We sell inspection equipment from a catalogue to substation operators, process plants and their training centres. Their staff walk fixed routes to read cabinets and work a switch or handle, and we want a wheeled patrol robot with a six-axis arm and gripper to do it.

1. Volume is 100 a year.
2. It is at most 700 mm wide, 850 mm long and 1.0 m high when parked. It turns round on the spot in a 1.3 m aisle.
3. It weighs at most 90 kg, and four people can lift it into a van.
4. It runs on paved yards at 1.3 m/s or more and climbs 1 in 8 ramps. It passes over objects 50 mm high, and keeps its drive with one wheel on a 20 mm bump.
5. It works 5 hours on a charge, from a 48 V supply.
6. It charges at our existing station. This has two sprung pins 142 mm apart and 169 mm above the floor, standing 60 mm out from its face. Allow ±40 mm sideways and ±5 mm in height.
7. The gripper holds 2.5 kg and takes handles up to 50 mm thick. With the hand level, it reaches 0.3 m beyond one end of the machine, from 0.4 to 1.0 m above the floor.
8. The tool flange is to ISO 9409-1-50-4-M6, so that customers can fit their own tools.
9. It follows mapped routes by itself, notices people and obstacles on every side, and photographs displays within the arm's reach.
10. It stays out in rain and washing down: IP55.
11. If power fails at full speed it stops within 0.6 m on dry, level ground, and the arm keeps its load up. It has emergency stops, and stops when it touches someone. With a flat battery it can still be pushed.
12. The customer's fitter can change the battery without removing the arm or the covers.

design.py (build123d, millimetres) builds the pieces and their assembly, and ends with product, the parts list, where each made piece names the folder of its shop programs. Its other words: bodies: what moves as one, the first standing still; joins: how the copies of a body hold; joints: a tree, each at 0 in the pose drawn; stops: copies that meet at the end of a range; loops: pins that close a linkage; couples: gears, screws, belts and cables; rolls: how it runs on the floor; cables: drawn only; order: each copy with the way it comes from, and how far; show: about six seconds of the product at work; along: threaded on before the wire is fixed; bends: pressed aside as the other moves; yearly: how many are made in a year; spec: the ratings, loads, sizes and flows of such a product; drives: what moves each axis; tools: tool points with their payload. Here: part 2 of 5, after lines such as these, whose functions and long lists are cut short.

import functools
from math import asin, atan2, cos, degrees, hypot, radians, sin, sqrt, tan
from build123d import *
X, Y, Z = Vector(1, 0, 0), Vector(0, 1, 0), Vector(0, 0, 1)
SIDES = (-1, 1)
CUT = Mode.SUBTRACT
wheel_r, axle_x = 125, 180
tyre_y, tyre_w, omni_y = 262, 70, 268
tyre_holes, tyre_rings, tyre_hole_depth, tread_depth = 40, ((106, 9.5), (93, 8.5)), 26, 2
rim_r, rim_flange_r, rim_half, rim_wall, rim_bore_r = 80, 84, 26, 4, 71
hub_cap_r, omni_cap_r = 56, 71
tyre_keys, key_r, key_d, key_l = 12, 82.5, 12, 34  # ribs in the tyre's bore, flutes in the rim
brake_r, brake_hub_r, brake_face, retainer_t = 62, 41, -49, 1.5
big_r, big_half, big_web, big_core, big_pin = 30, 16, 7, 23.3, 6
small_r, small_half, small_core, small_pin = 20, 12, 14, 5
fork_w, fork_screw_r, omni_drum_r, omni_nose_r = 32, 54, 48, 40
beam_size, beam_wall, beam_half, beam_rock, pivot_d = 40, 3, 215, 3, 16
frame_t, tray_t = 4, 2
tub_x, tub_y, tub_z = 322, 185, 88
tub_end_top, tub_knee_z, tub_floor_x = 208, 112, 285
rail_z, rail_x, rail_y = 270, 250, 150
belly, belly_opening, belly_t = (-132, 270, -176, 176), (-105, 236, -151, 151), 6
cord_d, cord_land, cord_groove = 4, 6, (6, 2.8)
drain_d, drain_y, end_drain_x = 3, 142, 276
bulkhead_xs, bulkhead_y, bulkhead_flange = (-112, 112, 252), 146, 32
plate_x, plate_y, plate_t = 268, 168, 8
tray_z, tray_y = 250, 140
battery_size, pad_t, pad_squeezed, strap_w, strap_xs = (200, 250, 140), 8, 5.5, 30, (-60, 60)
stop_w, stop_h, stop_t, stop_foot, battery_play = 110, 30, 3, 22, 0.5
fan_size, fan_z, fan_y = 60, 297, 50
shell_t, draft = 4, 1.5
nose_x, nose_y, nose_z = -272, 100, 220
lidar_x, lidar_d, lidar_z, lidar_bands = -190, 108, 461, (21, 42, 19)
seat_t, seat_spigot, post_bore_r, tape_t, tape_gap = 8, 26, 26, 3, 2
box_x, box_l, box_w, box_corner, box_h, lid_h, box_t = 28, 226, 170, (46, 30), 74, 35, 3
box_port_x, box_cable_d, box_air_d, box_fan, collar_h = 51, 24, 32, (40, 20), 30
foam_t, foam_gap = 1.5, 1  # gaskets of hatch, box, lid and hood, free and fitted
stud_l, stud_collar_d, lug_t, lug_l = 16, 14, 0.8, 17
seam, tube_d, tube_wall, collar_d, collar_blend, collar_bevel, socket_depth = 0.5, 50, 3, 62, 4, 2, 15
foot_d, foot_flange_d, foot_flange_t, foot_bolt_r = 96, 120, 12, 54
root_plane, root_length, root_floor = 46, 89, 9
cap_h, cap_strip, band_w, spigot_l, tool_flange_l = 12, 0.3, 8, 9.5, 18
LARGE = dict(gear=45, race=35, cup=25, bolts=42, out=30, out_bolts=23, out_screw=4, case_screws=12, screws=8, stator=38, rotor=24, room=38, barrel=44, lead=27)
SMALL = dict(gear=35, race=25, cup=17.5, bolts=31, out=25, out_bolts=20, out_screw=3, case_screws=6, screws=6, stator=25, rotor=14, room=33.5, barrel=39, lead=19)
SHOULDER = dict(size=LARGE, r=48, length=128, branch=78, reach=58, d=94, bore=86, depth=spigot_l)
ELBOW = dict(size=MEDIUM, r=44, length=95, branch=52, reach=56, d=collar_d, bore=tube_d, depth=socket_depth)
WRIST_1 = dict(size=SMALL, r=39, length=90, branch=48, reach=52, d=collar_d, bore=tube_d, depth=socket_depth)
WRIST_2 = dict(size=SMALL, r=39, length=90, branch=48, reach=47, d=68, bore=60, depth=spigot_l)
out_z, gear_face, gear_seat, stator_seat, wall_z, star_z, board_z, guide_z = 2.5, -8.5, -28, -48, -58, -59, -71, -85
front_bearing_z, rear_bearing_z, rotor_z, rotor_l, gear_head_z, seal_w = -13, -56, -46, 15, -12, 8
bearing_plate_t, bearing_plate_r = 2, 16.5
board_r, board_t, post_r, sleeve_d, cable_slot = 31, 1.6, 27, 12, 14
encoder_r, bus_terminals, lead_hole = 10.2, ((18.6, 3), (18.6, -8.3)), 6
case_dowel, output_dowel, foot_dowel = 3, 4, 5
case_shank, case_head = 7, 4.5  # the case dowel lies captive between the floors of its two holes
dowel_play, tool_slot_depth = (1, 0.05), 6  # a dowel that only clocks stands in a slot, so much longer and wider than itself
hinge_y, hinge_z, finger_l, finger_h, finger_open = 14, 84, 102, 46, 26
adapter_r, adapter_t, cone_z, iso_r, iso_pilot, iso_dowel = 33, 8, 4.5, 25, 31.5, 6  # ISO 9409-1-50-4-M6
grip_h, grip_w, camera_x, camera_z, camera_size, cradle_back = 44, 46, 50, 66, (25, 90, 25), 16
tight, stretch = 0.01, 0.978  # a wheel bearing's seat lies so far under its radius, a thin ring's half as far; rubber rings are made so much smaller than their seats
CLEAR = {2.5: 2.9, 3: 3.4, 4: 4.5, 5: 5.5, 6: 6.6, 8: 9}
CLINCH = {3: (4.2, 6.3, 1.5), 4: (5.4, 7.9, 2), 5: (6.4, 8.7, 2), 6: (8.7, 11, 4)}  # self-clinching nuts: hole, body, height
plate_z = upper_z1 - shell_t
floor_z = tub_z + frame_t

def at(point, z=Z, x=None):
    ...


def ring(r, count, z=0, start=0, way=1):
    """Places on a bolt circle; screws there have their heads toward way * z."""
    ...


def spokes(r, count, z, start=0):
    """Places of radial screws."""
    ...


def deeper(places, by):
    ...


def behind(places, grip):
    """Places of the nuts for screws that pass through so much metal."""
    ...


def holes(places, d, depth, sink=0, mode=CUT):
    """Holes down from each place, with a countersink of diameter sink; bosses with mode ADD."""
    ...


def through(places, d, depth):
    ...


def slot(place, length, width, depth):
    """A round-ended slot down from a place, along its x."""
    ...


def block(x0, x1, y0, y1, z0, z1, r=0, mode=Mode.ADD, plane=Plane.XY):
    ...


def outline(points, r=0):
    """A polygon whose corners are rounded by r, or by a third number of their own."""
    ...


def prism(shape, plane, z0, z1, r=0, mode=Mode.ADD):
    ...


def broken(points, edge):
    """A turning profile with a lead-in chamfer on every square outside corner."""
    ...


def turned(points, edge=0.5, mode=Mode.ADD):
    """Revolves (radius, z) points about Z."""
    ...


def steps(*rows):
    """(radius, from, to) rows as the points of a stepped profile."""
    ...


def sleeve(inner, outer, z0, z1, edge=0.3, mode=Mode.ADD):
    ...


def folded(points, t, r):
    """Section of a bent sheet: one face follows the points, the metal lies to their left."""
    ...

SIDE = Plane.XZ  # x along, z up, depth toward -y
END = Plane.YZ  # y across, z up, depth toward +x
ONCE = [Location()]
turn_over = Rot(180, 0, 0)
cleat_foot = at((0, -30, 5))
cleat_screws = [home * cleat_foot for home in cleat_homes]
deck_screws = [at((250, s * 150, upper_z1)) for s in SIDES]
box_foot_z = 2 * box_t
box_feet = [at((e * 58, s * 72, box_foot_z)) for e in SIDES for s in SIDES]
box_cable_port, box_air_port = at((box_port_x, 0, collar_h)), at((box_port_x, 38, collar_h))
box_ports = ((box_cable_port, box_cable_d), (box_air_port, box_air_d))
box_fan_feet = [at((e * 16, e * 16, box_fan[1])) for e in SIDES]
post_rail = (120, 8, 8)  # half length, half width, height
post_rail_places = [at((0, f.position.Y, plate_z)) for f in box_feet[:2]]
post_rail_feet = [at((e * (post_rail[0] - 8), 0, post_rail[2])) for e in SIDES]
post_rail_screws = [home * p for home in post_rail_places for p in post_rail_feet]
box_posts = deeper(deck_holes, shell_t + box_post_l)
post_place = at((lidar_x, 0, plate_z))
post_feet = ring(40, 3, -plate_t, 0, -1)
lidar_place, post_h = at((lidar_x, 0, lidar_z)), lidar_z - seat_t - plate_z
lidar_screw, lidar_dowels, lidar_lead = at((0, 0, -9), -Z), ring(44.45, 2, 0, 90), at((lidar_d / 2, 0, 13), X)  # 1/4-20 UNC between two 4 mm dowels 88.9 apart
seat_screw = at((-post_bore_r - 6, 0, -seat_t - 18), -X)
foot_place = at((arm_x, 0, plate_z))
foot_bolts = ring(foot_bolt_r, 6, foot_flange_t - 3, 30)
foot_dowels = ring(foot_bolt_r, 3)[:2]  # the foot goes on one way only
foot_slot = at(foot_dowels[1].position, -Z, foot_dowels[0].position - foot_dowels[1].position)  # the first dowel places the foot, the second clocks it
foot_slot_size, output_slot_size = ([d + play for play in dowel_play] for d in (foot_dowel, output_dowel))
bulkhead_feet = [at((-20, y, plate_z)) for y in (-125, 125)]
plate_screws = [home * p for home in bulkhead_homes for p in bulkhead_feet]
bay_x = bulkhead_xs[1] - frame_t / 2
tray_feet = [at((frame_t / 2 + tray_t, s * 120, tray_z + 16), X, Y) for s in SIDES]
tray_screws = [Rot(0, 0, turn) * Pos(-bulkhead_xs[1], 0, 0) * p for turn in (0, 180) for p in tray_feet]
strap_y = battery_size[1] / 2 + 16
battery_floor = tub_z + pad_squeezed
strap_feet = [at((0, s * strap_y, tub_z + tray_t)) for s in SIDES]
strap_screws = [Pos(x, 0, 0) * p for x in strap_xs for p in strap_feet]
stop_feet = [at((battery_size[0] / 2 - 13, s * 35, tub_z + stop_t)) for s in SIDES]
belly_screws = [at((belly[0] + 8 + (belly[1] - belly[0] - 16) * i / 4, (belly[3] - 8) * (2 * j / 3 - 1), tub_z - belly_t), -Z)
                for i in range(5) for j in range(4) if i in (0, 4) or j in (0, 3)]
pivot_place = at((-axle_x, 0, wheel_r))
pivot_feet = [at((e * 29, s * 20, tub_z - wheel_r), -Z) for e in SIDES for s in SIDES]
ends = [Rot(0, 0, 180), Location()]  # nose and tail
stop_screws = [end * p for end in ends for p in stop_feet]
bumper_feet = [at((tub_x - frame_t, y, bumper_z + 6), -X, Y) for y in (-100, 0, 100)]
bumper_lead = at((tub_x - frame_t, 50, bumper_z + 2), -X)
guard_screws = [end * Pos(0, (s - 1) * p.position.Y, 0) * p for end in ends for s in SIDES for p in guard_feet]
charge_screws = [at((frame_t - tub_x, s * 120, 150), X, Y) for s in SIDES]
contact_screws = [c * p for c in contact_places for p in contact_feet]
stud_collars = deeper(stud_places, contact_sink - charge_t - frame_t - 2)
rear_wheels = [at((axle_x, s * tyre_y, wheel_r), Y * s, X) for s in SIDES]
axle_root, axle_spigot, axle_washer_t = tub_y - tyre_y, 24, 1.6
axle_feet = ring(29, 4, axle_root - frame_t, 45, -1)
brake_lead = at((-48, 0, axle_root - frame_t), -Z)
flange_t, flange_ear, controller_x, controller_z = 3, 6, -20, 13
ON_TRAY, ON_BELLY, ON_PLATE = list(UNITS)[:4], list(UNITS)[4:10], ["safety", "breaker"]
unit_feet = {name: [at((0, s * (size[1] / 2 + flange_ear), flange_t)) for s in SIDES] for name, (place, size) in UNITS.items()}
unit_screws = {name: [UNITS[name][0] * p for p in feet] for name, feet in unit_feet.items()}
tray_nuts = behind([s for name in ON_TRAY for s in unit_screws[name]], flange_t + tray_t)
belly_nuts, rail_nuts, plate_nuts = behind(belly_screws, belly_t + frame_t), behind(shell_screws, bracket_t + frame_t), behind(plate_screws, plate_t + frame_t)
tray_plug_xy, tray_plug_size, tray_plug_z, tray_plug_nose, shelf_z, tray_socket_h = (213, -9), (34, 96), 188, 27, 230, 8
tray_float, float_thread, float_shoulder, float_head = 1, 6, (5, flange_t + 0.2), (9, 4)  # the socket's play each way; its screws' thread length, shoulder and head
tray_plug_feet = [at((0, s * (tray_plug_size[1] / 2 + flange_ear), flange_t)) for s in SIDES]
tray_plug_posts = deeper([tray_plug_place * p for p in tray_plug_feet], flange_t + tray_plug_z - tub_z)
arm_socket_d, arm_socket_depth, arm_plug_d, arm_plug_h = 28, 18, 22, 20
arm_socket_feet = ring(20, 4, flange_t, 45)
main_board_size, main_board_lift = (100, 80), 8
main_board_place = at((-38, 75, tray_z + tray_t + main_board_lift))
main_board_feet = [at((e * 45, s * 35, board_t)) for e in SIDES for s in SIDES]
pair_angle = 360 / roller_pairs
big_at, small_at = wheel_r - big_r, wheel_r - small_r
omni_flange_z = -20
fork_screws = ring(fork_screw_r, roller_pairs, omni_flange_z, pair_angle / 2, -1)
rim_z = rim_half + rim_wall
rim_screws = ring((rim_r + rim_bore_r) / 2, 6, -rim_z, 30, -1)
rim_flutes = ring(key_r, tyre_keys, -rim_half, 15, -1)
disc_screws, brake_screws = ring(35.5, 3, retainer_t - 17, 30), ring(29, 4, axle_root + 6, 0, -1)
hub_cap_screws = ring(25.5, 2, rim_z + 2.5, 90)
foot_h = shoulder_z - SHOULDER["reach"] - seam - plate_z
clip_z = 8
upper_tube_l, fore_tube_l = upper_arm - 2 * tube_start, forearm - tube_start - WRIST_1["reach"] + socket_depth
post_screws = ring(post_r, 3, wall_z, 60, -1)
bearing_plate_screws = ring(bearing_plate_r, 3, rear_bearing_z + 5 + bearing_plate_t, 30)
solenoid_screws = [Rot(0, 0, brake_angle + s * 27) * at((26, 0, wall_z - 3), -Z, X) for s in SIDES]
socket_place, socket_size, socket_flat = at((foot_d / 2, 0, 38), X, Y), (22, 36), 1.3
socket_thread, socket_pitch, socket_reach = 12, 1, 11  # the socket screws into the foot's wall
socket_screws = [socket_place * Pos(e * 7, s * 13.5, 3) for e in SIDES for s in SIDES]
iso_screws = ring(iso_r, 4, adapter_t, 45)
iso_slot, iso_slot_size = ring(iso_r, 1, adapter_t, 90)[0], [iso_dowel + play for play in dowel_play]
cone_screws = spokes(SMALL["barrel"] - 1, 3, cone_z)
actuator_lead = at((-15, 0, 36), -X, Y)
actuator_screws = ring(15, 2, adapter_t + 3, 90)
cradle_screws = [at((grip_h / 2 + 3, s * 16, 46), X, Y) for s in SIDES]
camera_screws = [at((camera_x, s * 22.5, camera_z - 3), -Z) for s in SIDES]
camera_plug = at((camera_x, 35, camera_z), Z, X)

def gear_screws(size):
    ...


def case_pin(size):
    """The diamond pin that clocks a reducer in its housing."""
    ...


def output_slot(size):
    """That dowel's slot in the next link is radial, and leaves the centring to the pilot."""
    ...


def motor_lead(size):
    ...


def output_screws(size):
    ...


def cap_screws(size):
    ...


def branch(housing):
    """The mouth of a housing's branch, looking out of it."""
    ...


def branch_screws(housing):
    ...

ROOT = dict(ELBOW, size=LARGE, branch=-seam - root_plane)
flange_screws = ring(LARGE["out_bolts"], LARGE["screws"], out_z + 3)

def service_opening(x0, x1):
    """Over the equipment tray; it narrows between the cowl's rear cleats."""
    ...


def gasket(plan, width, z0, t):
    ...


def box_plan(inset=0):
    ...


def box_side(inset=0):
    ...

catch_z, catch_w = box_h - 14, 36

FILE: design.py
def make_controller_box():
    """Cables and cooling air come up from the base through two collars, higher than the slots. The air leaves by the slots, and spray by weep holes at the floor."""
    with BuildPart() as room:
        prism(box_plan(box_t), Plane.XY, box_t, box_h + 5)
        prism(box_side(box_t), SIDE, -box_w, box_w, mode=Mode.INTERSECT)
    with BuildPart() as p:
        prism(box_plan(), Plane.XY, 0, box_h - foam_gap)
        prism(box_side(), SIDE, -box_w, box_w, mode=Mode.INTERSECT)
        add(room.part, mode=CUT)
        for e in SIDES:
            prism([(e * (box_l / 2 - 1), catch_z), (e * (box_l / 2 + 1), catch_z), (e * (box_l / 2 + 1), catch_z + 1), (e * (box_l / 2 - 1), catch_z + 7)], SIDE, -12, 12)
        with BuildSketch() as slots, Locations((-4, 15)), GridLocations(5.5, 0, 16, 1):
            SlotOverall(19, 2, rotation=90)
        prism(slots.sketch, SIDE, -box_w, box_w, mode=CUT)
        for f in unit_feet["controller"]:
            block(controller_x - 45, controller_x + 45, f.position.Y - 12 * f.position.Y / abs(f.position.Y), f.position.Y * 1.1, box_t, controller_z, 2)
        holes([Pos(controller_x, 0, controller_z - flange_t) * f for f in unit_feet["controller"]], 3.3, controller_z - 1.5)
        holes(box_feet, 10, box_foot_z + foam_gap, mode=Mode.ADD)
        holes(box_feet, CLEAR[5], box_foot_z + foam_gap)
        fan_posts = deeper([box_air_port * f for f in box_fan_feet], box_fan[1])
        block(-box_fan[0] / 2, box_fan[0] / 2, -box_fan[0] / 2, box_fan[0] / 2, -box_t, 0, 3, plane=Plane(box_air_port))
        holes(fan_posts, 7, collar_h - box_t, mode=Mode.ADD)
        holes(fan_posts, 2.3, 15)
        for port, d in box_ports:
            holes([port], d + 4, collar_h - box_t, mode=Mode.ADD)
            through([port], d, collar_h)
        holes([at((x, s * box_w / 2, box_t + 1), Y * s) for x in (-50, 46) for s in SIDES], 3, box_t)
    return p.part


def make_box_gasket():
    """Between the box's floor and the cowl, round both ports and all four screws."""
    with BuildPart() as p:
        block(-72, 72, -81, 81, -foam_t, 0, 8)
        block(-68, 68, -63, 63, -foam_t, 0, 4, CUT)
        holes(box_feet, 11, box_foot_z + foam_t)
    return p.part


def make_lid_gasket():
    return gasket(box_plan(), box_t, box_h - foam_gap, foam_t)


def make_box_lid():
    """A lip centres it; a sprung latch at each end hooks under the box's catches."""
    a = box_l / 2
    with BuildPart() as p:
        prism(box_plan(), Plane.XY, box_h, box_h + lid_h)
        fillet(p.edges().group_by(Axis.Z)[-1], 4)
        prism(box_plan(box_t + 0.3), Plane.XY, box_h - 4, box_h)
        prism(box_plan(box_t + 2.3), Plane.XY, box_h - 4, box_h + 3, mode=CUT)
        prism(box_plan(box_t), Plane.XY, box_h + 3, box_h + lid_h - box_t, mode=CUT)
        for e in SIDES:
            latch = [(a, box_h + 25), (a + 3.4, box_h + 23), (a + 3.4, catch_z - 6), (a + 2, catch_z - 6), (a + 0.3, catch_z - 1), (a + 0.3, catch_z - 0.1), (a + 1.3, catch_z - 0.1), (a + 1.3, box_h + 17), (a, box_h + 17)]
            prism([(e * x, z) for x, z in latch], SIDE, -catch_w / 2, catch_w / 2)
    return p.part


# ---------------------------------------------------------------- wheels

def tyre_profile():
    half, seat = tyre_w / 2, rim_flange_r + 0.5
    with BuildSketch() as s:
        with BuildLine():
            Polyline((112, half - 1), (102, half), (seat + 3.5, half - 2), (seat, rim_z), (seat, rim_half), (rim_r * stretch, rim_half), (rim_r * stretch, 0), (wheel_r, 0), (wheel_r, 2))
            RadiusArc((wheel_r, 2), (112, half - 1), -48)
        make_face()
        mirror(about=Plane.XZ)
    return s.sketch


def make_tyre():
    """Airless tyre: two staggered rings of blind holes in each wall, swept grooves on each shoulder. Ribs in its bore take the torque from the rim."""
    core = revolve(Plane.XZ * (Pos(-tread_depth, 0) * tyre_profile()), Axis.Z)
    grooves = []
    for s in SIDES:
        with BuildPart() as groove:
            with BuildSketch(END.offset(111)):
                SlotArc(Edge.make_three_point_arc((-7, s * 5), (2, s * 15), (6, s * 27)), 2.5)
            extrude(amount=19)
            add(Rot(0, 0, 90) * core, mode=CUT)
        grooves += [Rot(0, 0, 360 / tyre_holes * (k + 0.53)) * groove.part for k in range(tyre_holes)]
    cells = [place * cell for k, (r, d) in enumerate(tyre_rings) for cell in [Cylinder(d / 2, 2 * tyre_hole_depth)]
             for s in SIDES for place in ring(r, tyre_holes, s * tyre_w / 2, 180 / tyre_holes * k)]
    with BuildPart() as p:
        revolve(Plane.XZ * tyre_profile(), Axis.Z)
        holes(ring(key_r * stretch, tyre_keys, -rim_half, 15, -1), key_d * stretch, key_l - 1, mode=Mode.ADD)
        add(grooves + cells, mode=CUT)
    return p.part


def make_hub_cap():
    with BuildPart() as p:
        with BuildSketch(Plane.XZ):
            with BuildLine():
                Polyline((6, rim_z + 7), (0, rim_z + 7), (0, rim_z), (hub_cap_r, rim_z), (hub_cap_r, rim_z + 2.5))
                RadiusArc((hub_cap_r, rim_z + 2.5), (6, rim_z + 7), -360)
            make_face()
        revolve(axis=Axis.Z)
        for s in SIDES:
            block(-10, 10, s * 7, s * 31, rim_z + 2.5, rim_z + 8, 3, CUT)
        holes(hub_cap_screws, CLEAR[3], 3, sink=6.8)
    return p.part


def roller(r, half, ribs, inside):
    """A barrel that keeps to the wheel's circle, with grooves between its ribs."""
    crown = lambda t: sqrt(wheel_r ** 2 - t * t) - (wheel_r - r)
    pitch = 2 * half / ribs
    tread = [(crown(half) - 2, -half)]
    for k in range(ribs):
        t0, t1 = -half + k * pitch + (2 if k == 0 else 0.8), -half + (k + 1) * pitch - (2 if k == ribs - 1 else 0.8)
        tread += [(crown(t0), t0), (crown(t1), t1)] + [(crown(t1) - 1, t1 + 0.8)] * (k < ribs - 1)
    with BuildPart() as p:
        turned(tread + [(crown(half) - 2, half)] + inside + [(x, -t) for x, t in inside[::-1]], 0)
    return p.part


def core_rim(r, half):
    """A roller core's rim, with the groove that keys the tread."""
    return [(r, half), (r, 2), (r - 1, 2)]


def roller_core(r, half, pin):
    rim = [(pin / 2 + 0.05, half), *core_rim(r, half)]
    with BuildPart() as p:
        turned(rim + [(x, -t) for x, t in rim[::-1]], 0)
    return p.part


def make_large_roller_core():
    return roller_core(big_core, big_web, big_pin)


def make_small_roller_core():
    return roller_core(small_core, small_half, small_pin)


def make_large_roller():
    return roller(big_r, big_half, 4, [(25, big_half), *core_rim(big_core, big_web)])


def make_small_roller():
    return roller(small_r, small_half, 3, core_rim(small_core, small_half))


def fork_point(u, t):
    """From the frame of the large roller beside it into the fork's."""
    a = radians(pair_angle / 2)
    return u * cos(a) + t * sin(a), u * sin(a) - t * cos(a)


def fork_section():
    ear, foot = big_web + 0.4, radians(pair_angle / 2 - 0.5)
    base = small_at - small_r - 1
    half = [(omni_drum_r, 6), (omni_drum_r * cos(foot) + 2, (omni_drum_r + 2) * sin(foot)), (58, 58 * tan(foot)), (61, 3), (63, 1.5), (base - 7, 1.5), (base - 4, 4),
            fork_point(80.5, ear), fork_point(110.5, ear), (110, small_half + 0.4), (base + 1, small_half + 0.4), (base, small_half - 0.6)]
    return half + [(u, -t) for u, t in half[::-1]]


def make_roller_fork():
    """Its ears carry a small roller between them and the pins of both large neighbours."""
    with BuildPart() as p:
        prism(fork_section(), Plane.XY, -fork_w / 2, fork_w / 2)
        holes([at((small_at, 25, 0), Y)], small_pin, 50)
        for s in SIDES:
            holes([Rot(0, 0, s * pair_angle / 2) * at((big_at, 0, 0), Y * s)], big_pin, 15)
        holes([at((fork_screw_r, 0, -fork_w / 2), -Z)], 5, 17)
    return p.part


omni_nose_z, omni_groove = 24, (15, 18, 0.8)


def make_omni_cap():
    """A dome with six U-shaped ribs; a pilot centres it, and three sprung hooks catch in the hub's groove."""
    rim, top, t, ball = 21, 35, 2.5, 216

    def dome(grow, r):
        height = lambda x: top - ball + sqrt((ball + grow) ** 2 - x * x)
        with BuildSketch(Plane.XZ) as section:
            with BuildLine():
                Polyline((5, height(5)), (0, height(5)), (0, rim), (r, rim), (r, height(r)))
                RadiusArc((r, height(r)), (5, height(5)), -ball - grow)
            make_face()
        return revolve(section.sketch, Axis.Z, mode=Mode.PRIVATE)
    skin, room, raised = dome(0, omni_cap_r), dome(-t, omni_cap_r - 6), dome(1, omni_cap_r)
    with BuildSketch(Plane.XY.offset(rim + 1)) as ribs, PolarLocations(0, 6, 30):
        add(outline([(62, -26), (13, -4, 5), (13, 4, 5), (62, 26), (63, 24), (15, 2.6, 3), (15, -2.6, 3), (63, -24)]))
    with BuildPart() as p:
        extrude(ribs.sketch, top - rim + 5)
        add(raised, mode=Mode.INTERSECT)
        add(skin)
        add(room, mode=CUT)
        turned([(27.5, top - 3), (34, top - 4), (34, omni_nose_z), (29.8, omni_nose_z), (29.8, omni_nose_z - 5), (27.5, omni_nose_z - 5)], 0.4)
        r, (z0, z1, depth) = omni_nose_r + 0.2, omni_groove
        for k in range(3):
            hook = [(r, top - 5.5), (r, z1 + 0.15), (r - depth, z1 - 0.65), (r - depth, z1 - 1), (r, z0 - 1), (r + 2.3, z0 - 1), (r + 2.3, top - 5.5)]
            revolve(Rot(0, 0, 50 + 120 * k) * (Plane.XZ * outline(hook)), Axis.Z, 36)
    return p.part


# ---------------------------------------------------------------- arm: housings, tubes and covers

def joint_bore(size, length):
    """Seats of reducer, stator and rear bearing (6803), and the room for brake, encoders and board."""
    return steps((size["gear"], 0, gear_seat), (size["stator"], gear_seat, stator_seat), (21, stator_seat, rear_bearing_z + 5),
                 (13 - tight / 2, rear_bearing_z + 5, rear_bearing_z), (11.5, rear_bearing_z, wall_z), (size["room"], wall_z, -length))


def joint_holes(size, place=Location()):
    holes([place * p for p in deeper(gear_screws(size), gear_head_z - gear_seat)], 3, 11)
    holes([place * p for p in deeper(bearing_plate_screws, bearing_plate_t)], 3, rear_bearing_z + 5 - wall_z)
    holes([place * p for p in post_screws + deeper(solenoid_screws, 3)], 3, 7)
    holes([place * p for p in case_pin(size)], case_dowel, case_shank)
    holes([place * motor_lead(size)], lead_hole, stator_seat - wall_z)


def barrel(housing):
    """The outside of a barrel; the shoulder's steps down to its cap's size, and is bevelled in front."""
    r, end, length = housing["r"], housing["size"]["barrel"], housing["length"]
    return [(end, -length), (r, 6 - length), (r, -3), (r - 1, 0)] if r > end else [(r, -length), (r, 0)]


def tee(housing, outside, stock=0):
    """A barrel and its branch; a tube's collar is blended in."""
    with BuildPart() as p:
        turned([(0, outside[0][1]), *outside, (0, outside[-1][1])], 0)
        holes(deeper([branch(housing)], -stock), housing["d"], housing["reach"] + stock, mode=Mode.ADD)
        if housing["d"] == collar_d:
            fillet(p.edges().filter_by(GeomType.BSPLINE), collar_blend)
    return p.part


def bore_branch(housing):
    if housing["d"] == collar_d:
        r, mouth = collar_d / 2, branch(housing)
        revolve(mouth * (Plane.XZ * outline([(r - collar_bevel - 1, 1), (r + 1, 1), (r + 1, -collar_bevel - 1)])), Axis(mouth.position, X), mode=CUT)
    holes([branch(housing)], housing["bore"], housing["depth"], sink=housing["bore"] + 1)
    holes(deeper(branch_screws(housing), -0.3), CLEAR[3], (housing["d"] - housing["bore"]) / 2 + 1, sink=7.3)


def cable_pocket(housing):
    """In the branch's floor: from, to (along the joint's axis) and depth; it opens into the room behind the motor."""
    return min(-70, -housing["branch"] - 8) + housing["branch"], 8, housing["reach"] - int(housing["size"]["room"]) + 5


def housing_of(housing):
    size, length = housing["size"], housing["length"]
    start, end, depth = cable_pocket(housing)
    with BuildPart() as p:
        add(tee(housing, barrel(housing)))
        seats = [(r, z, 0) if r in (21, 11.5) else (r, z) for r, z in joint_bore(size, length)]
        turned([(0, 0), *broken([*seats, (70, -length, 0), (70, 0, 0)], 0.5)[:-2], (0, -length)], 0, CUT)
        bore_branch(housing)
        block(start, end, -cable_slot / 2, cable_slot / 2, -depth, 0, 6.5, CUT, Plane(branch(housing)))
        joint_holes(size)
        holes(deeper([Pos(0, 0, -length) * turn_over * s for s in cap_screws(size)], 2), 2.5, 8)
    return p.part


def make_shoulder_housing():
    return housing_of(SHOULDER)


def make_elbow_housing():
    return housing_of(ELBOW)


def make_forearm_housing():
    return housing_of(WRIST_1)


def make_wrist_housing():
    return housing_of(WRIST_2)


root_bore = steps((LARGE["room"], seam + root_length, seam + root_floor), (8, seam + root_floor, out_z), (LARGE["out"], out_z, seam))


def make_link_root():
    """Start of upper arm and forearm: screwed to a reducer's output through its open end."""
    top = seam + root_length
    with BuildPart() as p:
        add(tee(ROOT, steps((LARGE["barrel"], seam, top))))
        turned([(0, top), *broken([*[(r, z, 0) if r == 8 else (r, z) for r, z in root_bore], (70, seam, 0), (70, top, 0)], 0.5)[:-2], (0, seam)], 0, CUT)
        bore_branch(ROOT)
        holes([branch(ROOT)], 24, 25)
        holes(output_screws(LARGE), CLEAR[4], root_floor)
        slot(output_slot(LARGE), *output_slot_size, root_floor)
        holes(deeper([Pos(0, 0, top) * s for s in cap_screws(LARGE)], 2), 2.5, 8)
    return p.part


def make_arm_foot():
    inside = [(r, z + foot_h) for r, z in joint_bore(LARGE, foot_h)]
    with BuildPart() as p:
        turned([(foot_flange_d / 2, 0), (foot_flange_d / 2, foot_flange_t - 3),
                *steps((foot_d / 2, foot_flange_t + 4, foot_h - 9), (foot_d / 2 - 0.4, foot_h - 9, foot_h - 7), (foot_d / 2, foot_h - 7, foot_h)), *inside])
        joint_holes(LARGE, Pos(0, 0, foot_h))
        holes(deeper(foot_bolts, -8), 11, 8)
        holes(foot_bolts, CLEAR[6], foot_flange_t)
        holes(behind(foot_dowels[:1], 0), foot_dowel, 8)
        slot(foot_slot, *foot_slot_size, 8)
        block(-foot_d / 4, foot_d / 4, -socket_size[1] / 2 - 0.5, socket_size[1] / 2 + 0.5, -socket_flat, 1, mode=CUT, plane=Plane(socket_place))
        through([socket_place], socket_thread, socket_reach)
        holes(deeper(socket_screws, 3), 3, 12)
    return p.part


def make_socket_plate():
    """It lies on a flat of the foot, and squeezes an O-ring of 2 mm cord by 25 % round the socket."""
    w, h = socket_size
    with BuildPart() as p:
        block(-w / 2, w / 2, -h / 2, h / 2, -socket_flat, 3, 3, plane=Plane(socket_place))
        holes(behind([socket_place], socket_flat), 17.2, 1.5)
        through(socket_screws, CLEAR[3], 4)
        through([socket_place * Pos(0, 0, 3)], socket_thread + 0.5, 5)
    return p.part


def link_tube(length):
    with BuildPart() as p:
        sleeve(tube_d / 2 - tube_wall, tube_d / 2 - 0.03, 0, length, 0.5)
        holes([s for z in (socket_depth / 2, length - socket_depth / 2) for s in spokes(tube_d / 2, 2, z, 90)], 3, tube_wall + 1)
    return p.part


def make_upper_arm_tube():
    return link_tube(upper_tube_l)


def make_forearm_tube():
    return link_tube(fore_tube_l)


def cap_spigot(size):
    """It carries an O-ring of 1.5 mm cord, squeezed by 23 %."""
    return steps((size["room"] - 0.3, -4, -3), (size["room"] - 1.15, -3, -1), (size["room"] - 0.3, -1, 0))


def joint_cap(size):
    """A flat strip along the link, a facet to each side of it, and a bevelled rim."""
    r, t = size["barrel"], 2
    roof = lambda drop: [(-r - 1, -5), (r + 1, -5), (r + 1, 4 - drop), (cap_strip * r, cap_h - drop), (-cap_strip * r, cap_h - drop), (-r - 1, 4 - drop)]
    with BuildPart() as room:
        sleeve(0, size["room"] - 3, -5, cap_h - t - 2, 0)
        prism(roof(t), END, -r, r, mode=Mode.INTERSECT)
    with BuildPart() as p:
        turned([(0, -4), *cap_spigot(size), (r, 0), (r, cap_h - 5), (r - 4, cap_h + 1), (0, cap_h + 1)], 0)
        prism(roof(0), END, -r - 1, r + 1, mode=Mode.INTERSECT)
        add(room.part, mode=CUT)
        for screw in cap_screws(size):
            block(-3, 10, -3, 3, 0, cap_h, 2.9, CUT, Plane(screw))
        holes(cap_screws(size), CLEAR[2.5], 2)
    return p.part


def make_large_cap():
    return joint_cap(LARGE)


def make_small_cap():
    return joint_cap(SMALL)


def make_wrist_cover():
    """The faceted black tail behind the last joint; its screws lie at the foot of wells in three of its edges, which open outward where the tail narrows."""
    def body(inset):
        with BuildPart() as b:
            for z, shift, across in ((-inset, 0, 36.5), (64, 0, 36.5), (100 - inset, -9, 25)):
                with BuildSketch(Plane.XY.offset(z)), Locations((shift, 0)):
                    RegularPolygon(across - inset, 6, major_radius=False)
            loft(ruled=True)
            split(bisect_by=Plane((0, 0, 82 - inset), z_dir=(0.3, 0, 1)), keep=Keep.BOTTOM)
        return b.part
    wells, well_d = deeper(cap_screws(SMALL), -95), 5.2
    with BuildPart() as room:
        add(body(2.5))
        sleeve(0, SMALL["barrel"] - 0.5, -5, 100, 0, Mode.INTERSECT)
        holes(wells, 9, 100)
    with BuildPart() as p:
        add(body(0))
        add(room.part, mode=CUT)
        sleeve(SMALL["room"] - 3, SMALL["barrel"], 0, 2, 0)
        turned([(SMALL["room"] - 3, -4), *cap_spigot(SMALL), (SMALL["room"] - 3, 0)], 0)
        holes(wells, well_d, 95)
        for screw, closed in zip(cap_screws(SMALL), (63, 74, 63)):
            block(0, 10, -well_d / 2, well_d / 2, closed, 95, mode=CUT, plane=Plane(screw))
        holes(cap_screws(SMALL), CLEAR[2.5], 2)
    return p.part


def make_cable_clip():
    """The outside cable snaps in and can slide, so that its slack goes where a joint needs it."""
    with BuildPart() as p:
        sleeve(0, 10, 0, 2, 0)
        holes([at((4, 0, clip_z), X)], 14, 8, mode=Mode.ADD)
        holes([at((4, 0, clip_z), X)], 10, 8)
        prism([(-3.6, clip_z), (3.6, clip_z), (3.6, clip_z + 4), (5, clip_z + 8), (-5, clip_z + 8), (-3.6, clip_z + 4)], END, -5, 5, mode=CUT)
    return p.part


def band(inner, outer):
    with BuildPart() as p:
        sleeve(round(inner * stretch, 1), outer, 2 * seam, band_w + seam, 0)
    return p.part


def make_base_band():
    return band(SHOULDER["d"] / 2, foot_d / 2 + 1)


def make_wrist_band():
    return band(WRIST_2["d"] / 2, WRIST_2["d"] / 2 + 2)


def make_tool_band():
    return band(SMALL["barrel"] - 2, SMALL["barrel"])


def make_tool_flange():
    """ISO 9409-1-50-4-M6."""
    r, top = SMALL["barrel"], tool_flange_l
    with BuildPart() as p:
        turned(steps((r - 2, seam, seam + band_w), (r, seam + band_w, top), (iso_pilot / 2, top, top - 5), (7, top - 5, out_z), (SMALL["out"], out_z, seam)))
        holes(ring(SMALL["out_bolts"], 6, top), 6, top - out_z - 4)
        holes(output_screws(SMALL), CLEAR[3], 5)
        slot(output_slot(SMALL), *output_slot_size, tool_slot_depth)
        holes(ring(iso_r, 4, top, 45), 6, 14)
        holes(ring(iso_r, 1, top, 90), iso_dowel, 9)
    return p.part


def make_gripper_body():
    h, w, r = grip_h / 2, grip_w / 2, SMALL["barrel"] - 1
    with BuildPart() as p:
        turned([(0, 0), (r, 0), (r, adapter_t), (20, 28), (19, 32), (19, 37), (21.5, 39), (21.5, 42), (0, 42)], 0)
        block(-h, h, -w, w, 42, 72, 7)
        with BuildSketch(END) as cheek, Locations((0, hinge_z)):
            SlotOverall(grip_w, 18)
            with Locations((0, -6)):
                Rectangle(grip_w, 12)
        for s in SIDES:
            extrude(Pos(s * (h - 3) - 3, 0, 0) * cheek.sketch, 6)
            for k in range(5):
                block(-8, h - 3, s * (w - 1.5), s * (w + 1), 46 + 5 * k, 48.5 + 5 * k, mode=CUT)
        turned([(0, 0), (adapter_r + 0.2, 0), (adapter_r + 0.2, adapter_t), (31.5, 12), (16, 28), (11.5, 34), (11.5, 73), (0, 73)], 0, CUT)
        holes([at((h, s * hinge_y, hinge_z), X) for s in SIDES], 5.1, grip_h)
        holes(cone_screws, CLEAR[3], 6, sink=6.8)
        holes(deeper(cradle_screws, 3), 2.3, 12)
        block(-3, 3, -5, actuator_lead.position.Z + 3, -r - 1, 0, 2.9, CUT, END)  # the actuator's lead passes up this slot, and rain runs out of it
    return p.part


def make_finger():
    """The actuator's pin runs in the slot of its lever."""
    h, root, tip = finger_h / 2, hinge_z + 10, hinge_z + finger_l
    with BuildPart() as p:
        prism([(root, -h + 2), (root + 30, -h), (tip - 8, -h + 4), (tip, -h + 12), (tip, h - 10), (tip - 7, h - 2), (root + 30, h), (root, h - 2)], Plane.ZX, 4, 30, 3)
        prism([(-h - 1, 3), (h + 1, 3), (h + 1, 17), (4, 27), (-4, 27), (-h - 1, 17)], Plane.XY, root, tip, mode=Mode.INTERSECT)
        prism([(28, root + 35), (14, tip + 1), (31, tip + 1)], END, -h - 1, h + 1, mode=CUT)
        prism([(20, root), (29, root), (29, root + 35), (17, tip - 6), (12, tip - 6)], END, -1.5, 1.5)
        knuckle = grip_h / 2 - 6.3
        prism([(-knuckle, hinge_y, 0), (knuckle, hinge_y, 0), (knuckle, 22), (6, 29.5), (-6, 29.5), (-knuckle, 22)], Plane.XY, hinge_z - 4, root + 2, 3)
        holes([at((knuckle, hinge_y, hinge_z), X)], 14, 2 * knuckle, mode=Mode.ADD)
        block(-knuckle, knuckle, hinge_y - 6, hinge_y + 6, hinge_z, root + 1)
        prism([(y, hinge_z + z, r) for y, z, r in ((-5, -6, 3), (3, -9, 6), (hinge_y, -6, 0), (hinge_y, 6, 0), (3, 9, 6), (-5, 6, 3))], END, 2.5, 9.5)
        block(-10, 2.4, hinge_z - 2.1, hinge_z + 2.1, 2, 10, 2, CUT, END)
        holes([at((h, hinge_y, hinge_z), X)], 5.3, finger_h)
    return p.part


def make_finger_pad():
    with BuildPart() as p:
        block(hinge_z + 40, hinge_z + finger_l - 6, -14, 14, 1, 4, 4, plane=Plane.ZX)
    return p.part


def make_camera_cradle():
    h, w, d = camera_size
    with BuildPart() as p:
        for z, shrink in ((-cradle_back, 12), (0, 0), (d - 3, 0)):
            with BuildSketch(Plane.XY.offset(camera_z + z)), Locations((camera_x, 0)):
                SlotOverall(w + 5 - shrink, h + 5 - shrink, rotation=90)
        loft(ruled=True)
        for x in (-5, 0, 5):
            half = [(w / 2 - 3, camera_z - cradle_back + 2), (w / 2 + 1.5, camera_z - 6), (w / 2 + 1.5, camera_z + 1)]
            prism(half + [(-y, z) for y, z in half[::-1]], END, camera_x + x - 1, camera_x + x + 1)
        prism([(grip_h / 2, 42), (grip_h / 2 + 3, 42), (grip_h / 2 + 3, 54), (camera_x - 10, 60), (camera_x - 10, 76), (grip_h / 2, 72)], SIDE, -21, 21)
        with BuildSketch(Plane.XY.offset(camera_z)), Locations((camera_x, 0)):
            SlotOverall(w + 0.5, h + 0.5, rotation=90)
        extrude(amount=d, mode=CUT)
        holes(deeper(camera_screws, -cradle_back), 6.5, cradle_back)
        holes(camera_screws + cradle_screws, CLEAR[3], 3)
        block(-4.25, 4.25, -7, 7, -cradle_back, 0, 2, CUT, Plane(camera_plug))  # for a USB-C plug, 12.35 x 6.5
        block(-4.25, 4.25, 0, 15, -cradle_back, 6 - cradle_back, mode=CUT, plane=Plane(camera_plug))  # open where the back slopes into it
    return p.part


# ---------------------------------------------------------------- frame and running gear

tub_line = [(-tub_x, tub_end_top), (-tub_x, tub_knee_z), (-tub_floor_x, tub_z), (tub_floor_x, tub_z), (tub_x, tub_knee_z), (tub_x, tub_end_top)]
tub_inside = tub_y - frame_t
end_drains = [at((e * end_drain_x, s * drain_y, floor_z)) for e in SIDES for s in SIDES]  # for the bays beyond the outer bulkheads
# The beam's stop: its top meets the upper edge of a window
window_h = beam_size / 2 / cos(radians(beam_rock)) + tub_y * tan(radians(beam_rock))


def make_floor_pan():
    with BuildPart() as p:
        prism(folded(tub_line, frame_t, frame_t), SIDE, -tub_inside, tub_inside)
        through([pivot_place * f for f in pivot_feet], CLEAR[6], frame_t)
        block(*belly_opening, tub_z, floor_z, 6, CUT)
        through(belly_nuts, CLINCH[5][0], frame_t)
        through(end_drains, drain_d, frame_t)
        through([end * f for end in ends for f in bumper_feet], CLEAR[5], frame_t)
        through([end * bumper_lead for end in ends], 8, frame_t)
        through(guard_screws + charge_screws, CLEAR[4], frame_t)
        through(deeper(contact_screws, -frame_t), 14, frame_t)
        through(deeper(stud_collars, 2), stud_collar_d + 1, frame_t)
    return p.part


def cord_line(grow=0):
    (x0, x1, y0, y1), out = belly_opening, cord_land + grow
    return outline([(x0 - out, y0 - out), (x1 + out, y0 - out), (x1 + out, y1 + out), (x0 - out, y1 + out)], 6 + out)


power_screws = [s for name in ON_BELLY for s in unit_screws[name]]
drains = [at((x, s * drain_y, tub_z)) for x in (-92, 230) for s in SIDES]


def make_power_tray():
    """Battery, contactors and wheel driver come out on it from below, with the robot on a stand. It is the driver's heat sink, and drains the tub's middle bays."""
    width, depth = cord_groove
    with BuildPart() as p:
        block(*belly, tub_z - belly_t, tub_z, 8)
        prism(cord_line(width / 2) - cord_line(-width / 2), Plane.XY, tub_z - depth, tub_z, mode=CUT)
        holes(belly_screws, CLEAR[5], belly_t, sink=11.4)
        holes(deeper(strap_screws, tray_t) + tray_plug_posts, 5, belly_t)
        holes(deeper(power_screws, flange_t) + deeper(stop_screws, stop_t), 4, belly_t)
        holes(drains, drain_d, belly_t)
    return p.part

def make_left_wall():
    neck = rail_z - 12
    with BuildPart() as p:
        prism([*[(x, z, 0 if z == tub_end_top else 2 * frame_t) for x, z in tub_line], (rail_x + 20, neck - 4), (rail_x, neck - 4), (rail_x, neck), (-rail_x, neck), (-rail_x, neck - 4), (-rail_x - 20, neck - 4)], SIDE, tub_inside, tub_y)
        prism(folded([(-rail_y, rail_z), (-tub_y, rail_z), (-tub_y, neck)], frame_t, frame_t), END, -rail_x, rail_x)
        through([s for s in rail_nuts if s.position.Y < 0], CLINCH[5][0], frame_t)
        block(-axle_x - 24, -axle_x + 24, wheel_r - window_h, wheel_r + window_h, tub_inside, tub_y, 3, CUT, SIDE)
        through([rear_wheels[0] * f for f in axle_feet], CLEAR[8], frame_t)
        through([rear_wheels[0] * brake_lead], 8, frame_t)
        through([at((axle_x, -tub_y, wheel_r), -Y)], axle_spigot, frame_t)
    return p.part


def make_right_wall():
    with BuildPart() as p:
        add(mirror(make_left_wall(), Plane.XZ, mode=Mode.PRIVATE))
    return p.part


def make_bulkhead(bridge=False):
    """The middle one bridges the power tray; the others let a driver through to the screws of bumper and corner guards."""
    t, top, shoulder = frame_t, plate_z - plate_t, rail_z - 14
    with BuildPart() as p:
        block(-tub_inside, tub_inside, floor_z, shoulder, -t / 2, t / 2, plane=END)
        prism(folded([(t / 2, shoulder), (t / 2, top), (t / 2 - bulkhead_flange, top)], t, t), SIDE, -bulkhead_y, bulkhead_y)
        through(deeper(bulkhead_feet, plate_t), CLINCH[6][0], t)
        through(deeper(tray_feet, tray_t), 4, t)
        for s in SIDES:
            fan = at((t / 2, s * fan_y, fan_z), X, Y)
            through([fan], fan_size - 4, t)
            through([fan * Pos(e * 25, f * 25, 0) for e in SIDES for f in SIDES], 4, t)
            block(s * 60, s * belly_opening[3], 150, 225, -t, t, 15, CUT, END)
        block(*((*belly_opening[2:], 0) if bridge else (-40, 40, 150)), 225, -t, t, 15, CUT, END)
        if not bridge:
            through([at((t / 2, s.position.Y, s.position.Z), X) for s in bumper_feet + guard_screws[4:]], 14, t)
    return p.part


def make_middle_bulkhead():
    return make_bulkhead(bridge=True)


def make_socket_shelf():
    """The socket floats by 1 mm in its window."""
    (w, l), back = tray_plug_size, bulkhead_xs[2] - frame_t / 2 - tray_plug_xy[0]
    with BuildPart() as p:
        block(-w / 2 - 8, back, -l / 2 - 3 * flange_ear, l / 2 + 3 * flange_ear, -frame_t, 0)
        fillet(p.edges().filter_by(Axis.Z).group_by(Axis.X)[0], 6)
        block(-w / 2 - tray_float, w / 2 + tray_float, -l / 2 - tray_float, l / 2 + tray_float, -frame_t, 0, 3, CUT)
        holes(deeper(tray_plug_feet, flange_t), 4, frame_t)
    return p.part


def make_payload_plate():
    with BuildPart() as p:
        block(-plate_x, plate_x, -plate_y, plate_y, plate_z - plate_t, plate_z, 12)
        holes(plate_screws, CLEAR[6], plate_t, sink=13.6)
        holes(deeper([foot_place * f for f in foot_bolts], foot_flange_t - 3), 6, plate_t)
        holes([post_place * f for f in post_feet], CLEAR[5], plate_t)
        holes(deeper(post_rail_screws, post_rail[2]), 5, plate_t)
        holes(deeper(cleat_screws, cleat_foot.position.Z + shell_t) + deeper(deck_screws, shell_t), 4, plate_t)
        holes(deeper([s for name in ON_PLATE for s in unit_screws[name]], flange_t), 4, plate_t)
        holes([foot_place * d for d in foot_dowels], foot_dowel, plate_t)
        holes([post_place], 44, plate_t)
        holes([foot_place], arm_socket_d + 0.5, plate_t)
        holes(deeper([foot_place * f for f in arm_socket_feet], flange_t), 3, plate_t)
        prism(service_opening(-104, 104), Plane.XY, plate_z - plate_t, plate_z, mode=CUT)
        block(-plate_x - 10, nose_x + 11, -nose_y - 12, nose_y + 12, plate_z - plate_t, plate_z, 4, CUT)  # the nose soffit passes here
    return p.part


post_rail_taps = [post_rail_places[0].inverse() * p for p in box_posts[::2]]


def make_post_rail():
    """Carries two of the box's posts over the service opening."""
    length, width, height = post_rail
    with BuildPart() as p:
        block(-length, length, -width, width, 0, height)
        holes(post_rail_feet, CLEAR[5], height)
        holes(post_rail_taps, 5, height)
    return p.part


def make_equipment_tray():
    with BuildPart() as p:
        prism(folded([(-bay_x, tray_z + 26), (-bay_x, tray_z), (bay_x, tray_z), (bay_x, tray_z + 26)], tray_t, tray_t), SIDE, -tray_y, tray_y)
        block(-bay_x - 1, -bay_x + 5, -90, 90, tray_z + 14, tray_z + 30, mode=CUT)
        through(tray_screws, CLEAR[4], tray_t)
        through(tray_nuts, CLINCH[4][0], tray_t)
        through(deeper([main_board_place * f for f in main_board_feet], board_t + main_board_lift), CLINCH[3][0], tray_t)
    return p.part


def make_battery_strap():
    y, top = battery_size[1] / 2 + battery_play, battery_floor + battery_size[2]
    with BuildPart() as p:
        prism(folded([(-strap_y - 8, tub_z), (-y, tub_z), (-y, top), (y, top), (y, tub_z), (strap_y + 8, tub_z)], tray_t, tray_t), END, -strap_w / 2, strap_w / 2)
        through(strap_feet, CLEAR[5], tray_t)
    return p.part


def make_battery_stop():
    """One before the pack and one behind it, with its foot under it."""
    x = battery_size[0] / 2 + battery_play + stop_t
    with BuildPart() as p:
        prism(folded([(battery_size[0] / 2 - stop_foot, tub_z), (x, tub_z), (x, tub_z + stop_h)], stop_t, stop_t), SIDE, -stop_w / 2, stop_w / 2)
        holes(stop_feet, CLEAR[4], stop_t, sink=9)
    return p.part


def make_battery_pad():
    """One under each strap, squeezed by a third."""
    with BuildPart() as p:
        block(-strap_w / 2, strap_w / 2, 5 - battery_size[1] / 2, battery_size[1] / 2 - 5, 0, pad_t, 8)
    return p.part


def make_lidar_post():
    with BuildPart() as p:
        turned(steps((47, 0, 8), (post_bore_r + 6, 8, post_h), (post_bore_r, post_h, 0)))
        holes(deeper(post_feet, plate_t), 5, 8)
        through([Pos(0, 0, post_h + seat_t) * seat_screw], CLEAR[5], 6)
    return p.part


def seat_blank():
    return make_round((post_bore_r - 0.05, -seat_t - seat_spigot, -seat_t), (lidar_d / 2, -seat_t, 0), (0, 0, -seat_t - seat_spigot), edge=0.5)


def make_lidar_seat():
    """Lifts out with the lidar after one screw behind the hatch."""
    deep = seat_t + seat_spigot
    with BuildPart() as p:
        add(seat_blank())
        holes([at((0, 0, -deep), -Z)], 11, deep + lidar_screw.position.Z)
        holes(ONCE, 6.8, deep)
        holes(lidar_dowels, 4, seat_t)
        holes(deeper([seat_screw], 6), 5, 14)
    return p.part


bush_flange, pivot_cheek, pivot_half_y = 2, 12, 30
pivot_bore, pivot_sleeve_d, pivot_sleeve_half = 20, 24.9, beam_size / 2 + 1
pivot_gap = pivot_sleeve_half + bush_flange + 0.1
pivot_top = 22


def make_pivot_block():
    bottom, half = floor_z - wheel_r, pivot_gap + pivot_cheek
    with BuildPart() as p:
        block(-half, half, -pivot_half_y, pivot_half_y, bottom, pivot_top)
        block(-pivot_gap, pivot_gap, -pivot_half_y, pivot_half_y, bottom + 8, pivot_top, mode=CUT)
        holes([at((half, 0, 0), X)], pivot_d, 2 * half)
        holes(deeper(pivot_feet, frame_t), 6, 18)
        holes([at((-29, 0, pivot_top))], 5, pivot_top)
    return p.part


def make_front_beam():
    h = beam_size / 2
    with BuildPart() as p:
        block(-h, h, -h, h, -beam_half, beam_half, 4, plane=SIDE)
        block(beam_wall - h, h - beam_wall, beam_wall - h, h - beam_wall, -beam_half, beam_half, 1, CUT, SIDE)
        holes([at((h, 0, 0), X)], 25, beam_size)
    return p.part


def make_pivot_sleeve(stock=0):
    """It is welded into the beam with stock in its bore and on its ends, then faced and reamed for the bushes."""
    with BuildPart() as p:
        sleeve(pivot_bore / 2 - stock, pivot_sleeve_d / 2, -pivot_sleeve_half - stock, pivot_sleeve_half + stock, 0.5 + stock)
    return p.part


def make_stub_axle():
    root = beam_half - omni_y
    with BuildPart() as p:
        turned([(0, root - 25), *steps((beam_size / 2 - beam_wall - 0.1, root - 25, root), (19.5, root, root + 8), (13, root + 8, omni_flange_z), (10, omni_flange_z, 13.8), (4, 13.8, -8)), (0, -8)])
    return p.part


def make_omni_hub():
    z0, z1, depth = omni_groove
    with BuildPart() as p:
        turned(steps((62, omni_flange_z, -fork_w / 2), (omni_drum_r, -fork_w / 2, 13), (omni_nose_r, 13, z0), (omni_nose_r - depth, z0, z1), (omni_nose_r, z1, omni_nose_z),
                     (30, omni_nose_z, 14), (21 - tight, 14, 2), (18.5, 2, -8), (21 - tight, -8, omni_flange_z)))
        holes(fork_screws, CLEAR[5], 6)
    return p.part


def make_bearing_spacer():
    with BuildPart() as p:
        sleeve(10.1, 13, 0, 10)
    return p.part


def make_axle_washer():
    with BuildPart() as p:
        turned([(13, 0), (13, 5), (9, 5), (4.5, 0.5), (4.5, 0)], 0.3)
    return p.part


hub_motor, key_size, key_floor, key_z = (-17, 10), (14, 6), 7.5, 0  # DIN 6885 A 6 x 6 x 14
stator_hub, stator_clip = 8, (10.5, 1.2)  # half length; groove and thickness of a DIN 471 ring of 22
rim_bearing_z, cover_ring_z = 12, -24
axle_lead = at((16, 0, -12.5), X)


def make_stator_key(grip=0):
    with BuildPart() as p:
        with BuildSketch(END.offset(key_floor)), Locations((0, key_z)):
            SlotOverall(key_size[0], key_size[1] - grip, rotation=90)
        extrude(amount=key_size[1])
    return p.part


def make_motor_axle():
    """A spigot centres it in the frame's wall. The phases leave its bore forward, the sensors' cable aft. The stator is keyed and bonded behind a circlip; the rim's bearing floats on the g6 end."""
    with BuildPart() as p:
        turned([*steps((axle_spigot / 2 - 0.1, axle_root - frame_t, axle_root), (38, axle_root, axle_root + 12), (17, axle_root + 12, -42), (15, -42, -29), (12.5, -29, -8.3),
                       (11, -8.3, rim_bearing_z - 0.8), (9.99, rim_bearing_z - 0.8, rim_bearing_z + 12.5), (0, rim_bearing_z + 12.5, -7)), (5, -7), (5, axle_root - frame_t)])
        sleeve(stator_clip[0], 12, stator_hub - 0.1, stator_hub + stator_clip[1], 0, CUT)
        add(make_stator_key(2 * tight), mode=CUT)  # keyway P9
        holes([axle_lead], 7, 2 * axle_lead.position.X)
        holes(deeper(brake_screws, -6), 10, 6)
        holes(brake_screws, CLEAR[5], 6)
        holes(deeper(axle_feet, frame_t), 8, 12)
    return p.part


def make_stator_spacer():
    """The leads are potted in silicone where they pass its cross holes and the axle's."""
    with BuildPart() as p:
        sleeve(12.55, axle_lead.position.X, -17, -stator_hub)
        holes([axle_lead], 7, 2 * axle_lead.position.X)
    return p.part


def make_motor_rim():
    """Closed at its outer end. Its bearing's outer ring turns under the load, and is pressed against a shoulder in an N7 seat, which still grips when 40 K warm.
    That bearing is a 6004 of C3 clearance, which leaves play after pressing; the cover's bearing locates the wheel."""
    shoulder = rim_bearing_z + 12
    with BuildPart() as p:
        turned(steps((rim_r, -rim_half, rim_half), (rim_flange_r, rim_half, rim_z), (0, rim_z, rim_half), (19, rim_half, shoulder), (21 - 1.5 * tight, shoulder, rim_bearing_z),
                     (rim_bore_r - 4, rim_bearing_z, hub_motor[1]), (rim_bore_r, hub_motor[1], -rim_half)))
        holes(deeper(rim_screws, rim_wall), 4, 12)
        holes(deeper(hub_cap_screws, 2.5), 3, 9)
        holes(rim_flutes, key_d, key_l)
    return p.part


def make_motor_cover():
    """Its spigot carries an O-ring of 1.5 mm cord, squeezed by 23 %."""
    with BuildPart() as p:
        turned([(rim_flange_r, -rim_z), (rim_flange_r, -rim_half), (rim_bore_r - 0.03, -rim_half), (rim_bore_r - 0.03, -21.5), (41, -21.5), (41, -17),
                *steps((23.5 - tight, -17, -29), (21, -29, -31), (23.5, -31, -38), (30, -38, -rim_z))])
        sleeve(rim_bore_r - 1.15, rim_bore_r, cover_ring_z - 1, cover_ring_z + 1, 0, CUT)
        holes(rim_screws, CLEAR[4], rim_wall)
        holes(deeper(disc_screws, retainer_t), CLEAR[4], rim_z - 17)
    return p.part


def make_bearing_retainer():
    with BuildPart() as p:
        sleeve(21, brake_hub_r, -17, retainer_t - 17, 0)
        holes(disc_screws, CLEAR[4], retainer_t)
    return p.part


# ---------------------------------------------------------------- inside the arm's joints

star_seat, star_flat, star_t, shaft_end = 8, 7.4, 2, -69.25  # the encoder disc runs 0.75 over its reader
washer_t, washer_r, clip_t, clip_groove, ring_groove, float_h = 1, 11, 1, 7.6, 8.1, 1
spring_h, spring_free, spring_turns = 3.5, 5.2, 4
BRAKE_SPRINGS = {"Large": (0.5, 132), "Medium": (0.4, 68), "Small": (0.3, 29)}  # strip, N/mm
star_shoulder = star_z + washer_t
circlip_z = star_z - star_t - washer_t - spring_h
hub_grip = 0.045  # the encoders' plastic hubs are so much under their seats' radius


def make_motor_shaft():
    """Hollow: wave generator bonded in front of the collar, rotor behind it, a 6803 on a ground seat at each end. A spiral ring holds the rear one, a DIN 471 ring of 16 the brake."""
    with BuildPart() as p:
        turned(steps((8.5, front_bearing_z + 5, front_bearing_z), (9.48, front_bearing_z, gear_seat + 1), (11.5, gear_seat + 1, rotor_z + rotor_l), (9.98, rotor_z + rotor_l, rear_bearing_z + 5),
                     (8.5, rear_bearing_z + 5, star_shoulder), (star_seat - 0.03, star_shoulder, shaft_end), (6.5, shaft_end, front_bearing_z + 5)), 0.3)
        for root, z in ((ring_groove, rear_bearing_z), (clip_groove, circlip_z + 0.1)):
            sleeve(root, 9, z - clip_t - 0.1, z, 0, CUT)
        block(star_flat, 10, -6, 6, shaft_end, star_shoulder, mode=CUT)
    return p.part


def make_bearing_plate():
    """Holds the rear bearing's outer ring in its seat against the wave generator's thrust."""
    with BuildPart() as p:
        with BuildSketch(Plane.XY.offset(rear_bearing_z + 5)):
            RegularPolygon(14.5, 6, major_radius=False, rotation=30)
            with Locations(*[tuple(s.position)[:2] for s in bearing_plate_screws]):
                Circle(4.3)
            Circle(12, mode=CUT)
        extrude(amount=bearing_plate_t)
        holes(bearing_plate_screws, CLEAR[3], bearing_plate_t, sink=6.8)
    return p.part


def make_brake_star():
    """It turns on the shaft between two sprung friction washers, and slips when the brake's pin catches it at speed."""
    with BuildPart() as p:
        with BuildSketch(Plane.XY.offset(star_z - star_t)):
            Circle(11.5)
            with PolarLocations(13, 6):
                RectangleRounded(6, 4.5, 1)
            Circle(star_seat + 0.1, mode=CUT)
        extrude(amount=star_t)
    return p.part


def keyed_ring(inner, flat, outer, z0, z1):
    """A ring with a D-shaped bore."""
    with BuildPart() as p:
        with BuildSketch(Plane.XY.offset(z0)):
            Circle(outer)
            with BuildSketch(mode=CUT):
                Circle(inner)
                split(bisect_by=Plane.YZ.offset(flat), keep=Keep.BOTTOM)
        extrude(amount=z1 - z0)
    return p.part


def make_friction_washer():
    return keyed_ring(star_seat + 0.08, star_flat + 0.1, washer_r, 0, washer_t)


sleeve_end, sleeve_top, sleeve_flat, magnet_z, magnet_l, bush_l = guide_z, out_z - 1, 5.6, board_z - board_t - 0.6, 7, 4


def make_cable_sleeve():
    """Bonded against a shoulder in the output ring; its far end runs in the cable guide's bush. The flat clocks and stops the magnet ring."""
    with BuildPart() as p:
        sleeve(sleeve_d / 2 - 1, sleeve_d / 2, sleeve_end, sleeve_top, 0)
        block(sleeve_flat, sleeve_d, -4, 4, sleeve_end, magnet_z, mode=CUT)
    return p.part


board_notch = 24
board_posts = ring(post_r, 3, board_t, 60)


def joint_board_blank():
    with BuildPart() as p:
        with BuildSketch():
            Circle(board_r)
            split(bisect_by=Plane.YZ.offset(board_notch), keep=Keep.BOTTOM)
            Circle(7, mode=CUT)
        extrude(amount=board_t)
        holes(board_posts, 3.2, board_t)
    return p.part


def make_joint_board():
    with BuildPart() as p:
        add(joint_board_blank())
        for (x, y), d in zip(bus_terminals, (3.2, 4.2)):
            holes([Pos(x, y, board_t)], d, board_t)
    return p.part


def make_cable_guide():
    """Clamps the board on its posts and carries the sleeve's bush; the leads are tied to its arms."""
    low, top = board_z - board_t, guide_z
    with BuildPart() as p:
        turned(steps((13, top - 2, top), (9.5, top, top + bush_l), (sleeve_d / 2 + 1, top + bush_l, top), (sleeve_d / 2 + 0.3, top, top - 2)), 0.3)
        for post in ring(post_r, 3, low, 60):
            block(11 - post_r, 0, -3, 3, top - 2 - low, top - low, plane=Plane(post))
            holes([post], 6.5, low - top + 2, mode=Mode.ADD)
            holes([post], CLEAR[3], low - top + 2)
            block(-11, -8, -1, 1, top - 2 - low, top - low, mode=CUT, plane=Plane(post))
    return p.part


def output_flange(size, housing, screws):
    """The next housing's branch slides over it and is held by six radial screws."""
    r, top = housing["bore"] / 2 - 0.02, seam + spigot_l
    with BuildPart() as p:
        turned(steps((r, seam, top), (8, top, out_z), (size["out"], out_z, seam)))
        holes(deeper(screws, screws[0].position.Z - top), 2 * size["out_screw"], top - screws[0].position.Z)
        holes(screws, CLEAR[size["out_screw"]], 5)
        slot(output_slot(size), *output_slot_size, spigot_l)
        holes(spokes(r, 6, 2 * seam + band_w / 2, 30), 3, 9)
    return p.part


def make_base_flange():
    return output_flange(LARGE, SHOULDER, flange_screws)


def make_wrist_flange():
    return output_flange(SMALL, WRIST_2, output_screws(SMALL))


def make_gripper_adapter():
    """The pilot centres it on the tool flange; the dowel only clocks it, in a radial slot."""
    with BuildPart() as p:
        turned(steps((iso_pilot / 2 - 0.02, -4, 0), (adapter_r, 0, adapter_t), (0, adapter_t, -4)))
        holes(iso_screws, CLEAR[6], adapter_t)
        slot(iso_slot, *iso_slot_size, adapter_t)
        holes(deeper(actuator_screws, 3), 3, 6)
        holes(spokes(adapter_r, 3, cone_z), 3, 8)
    return p.part
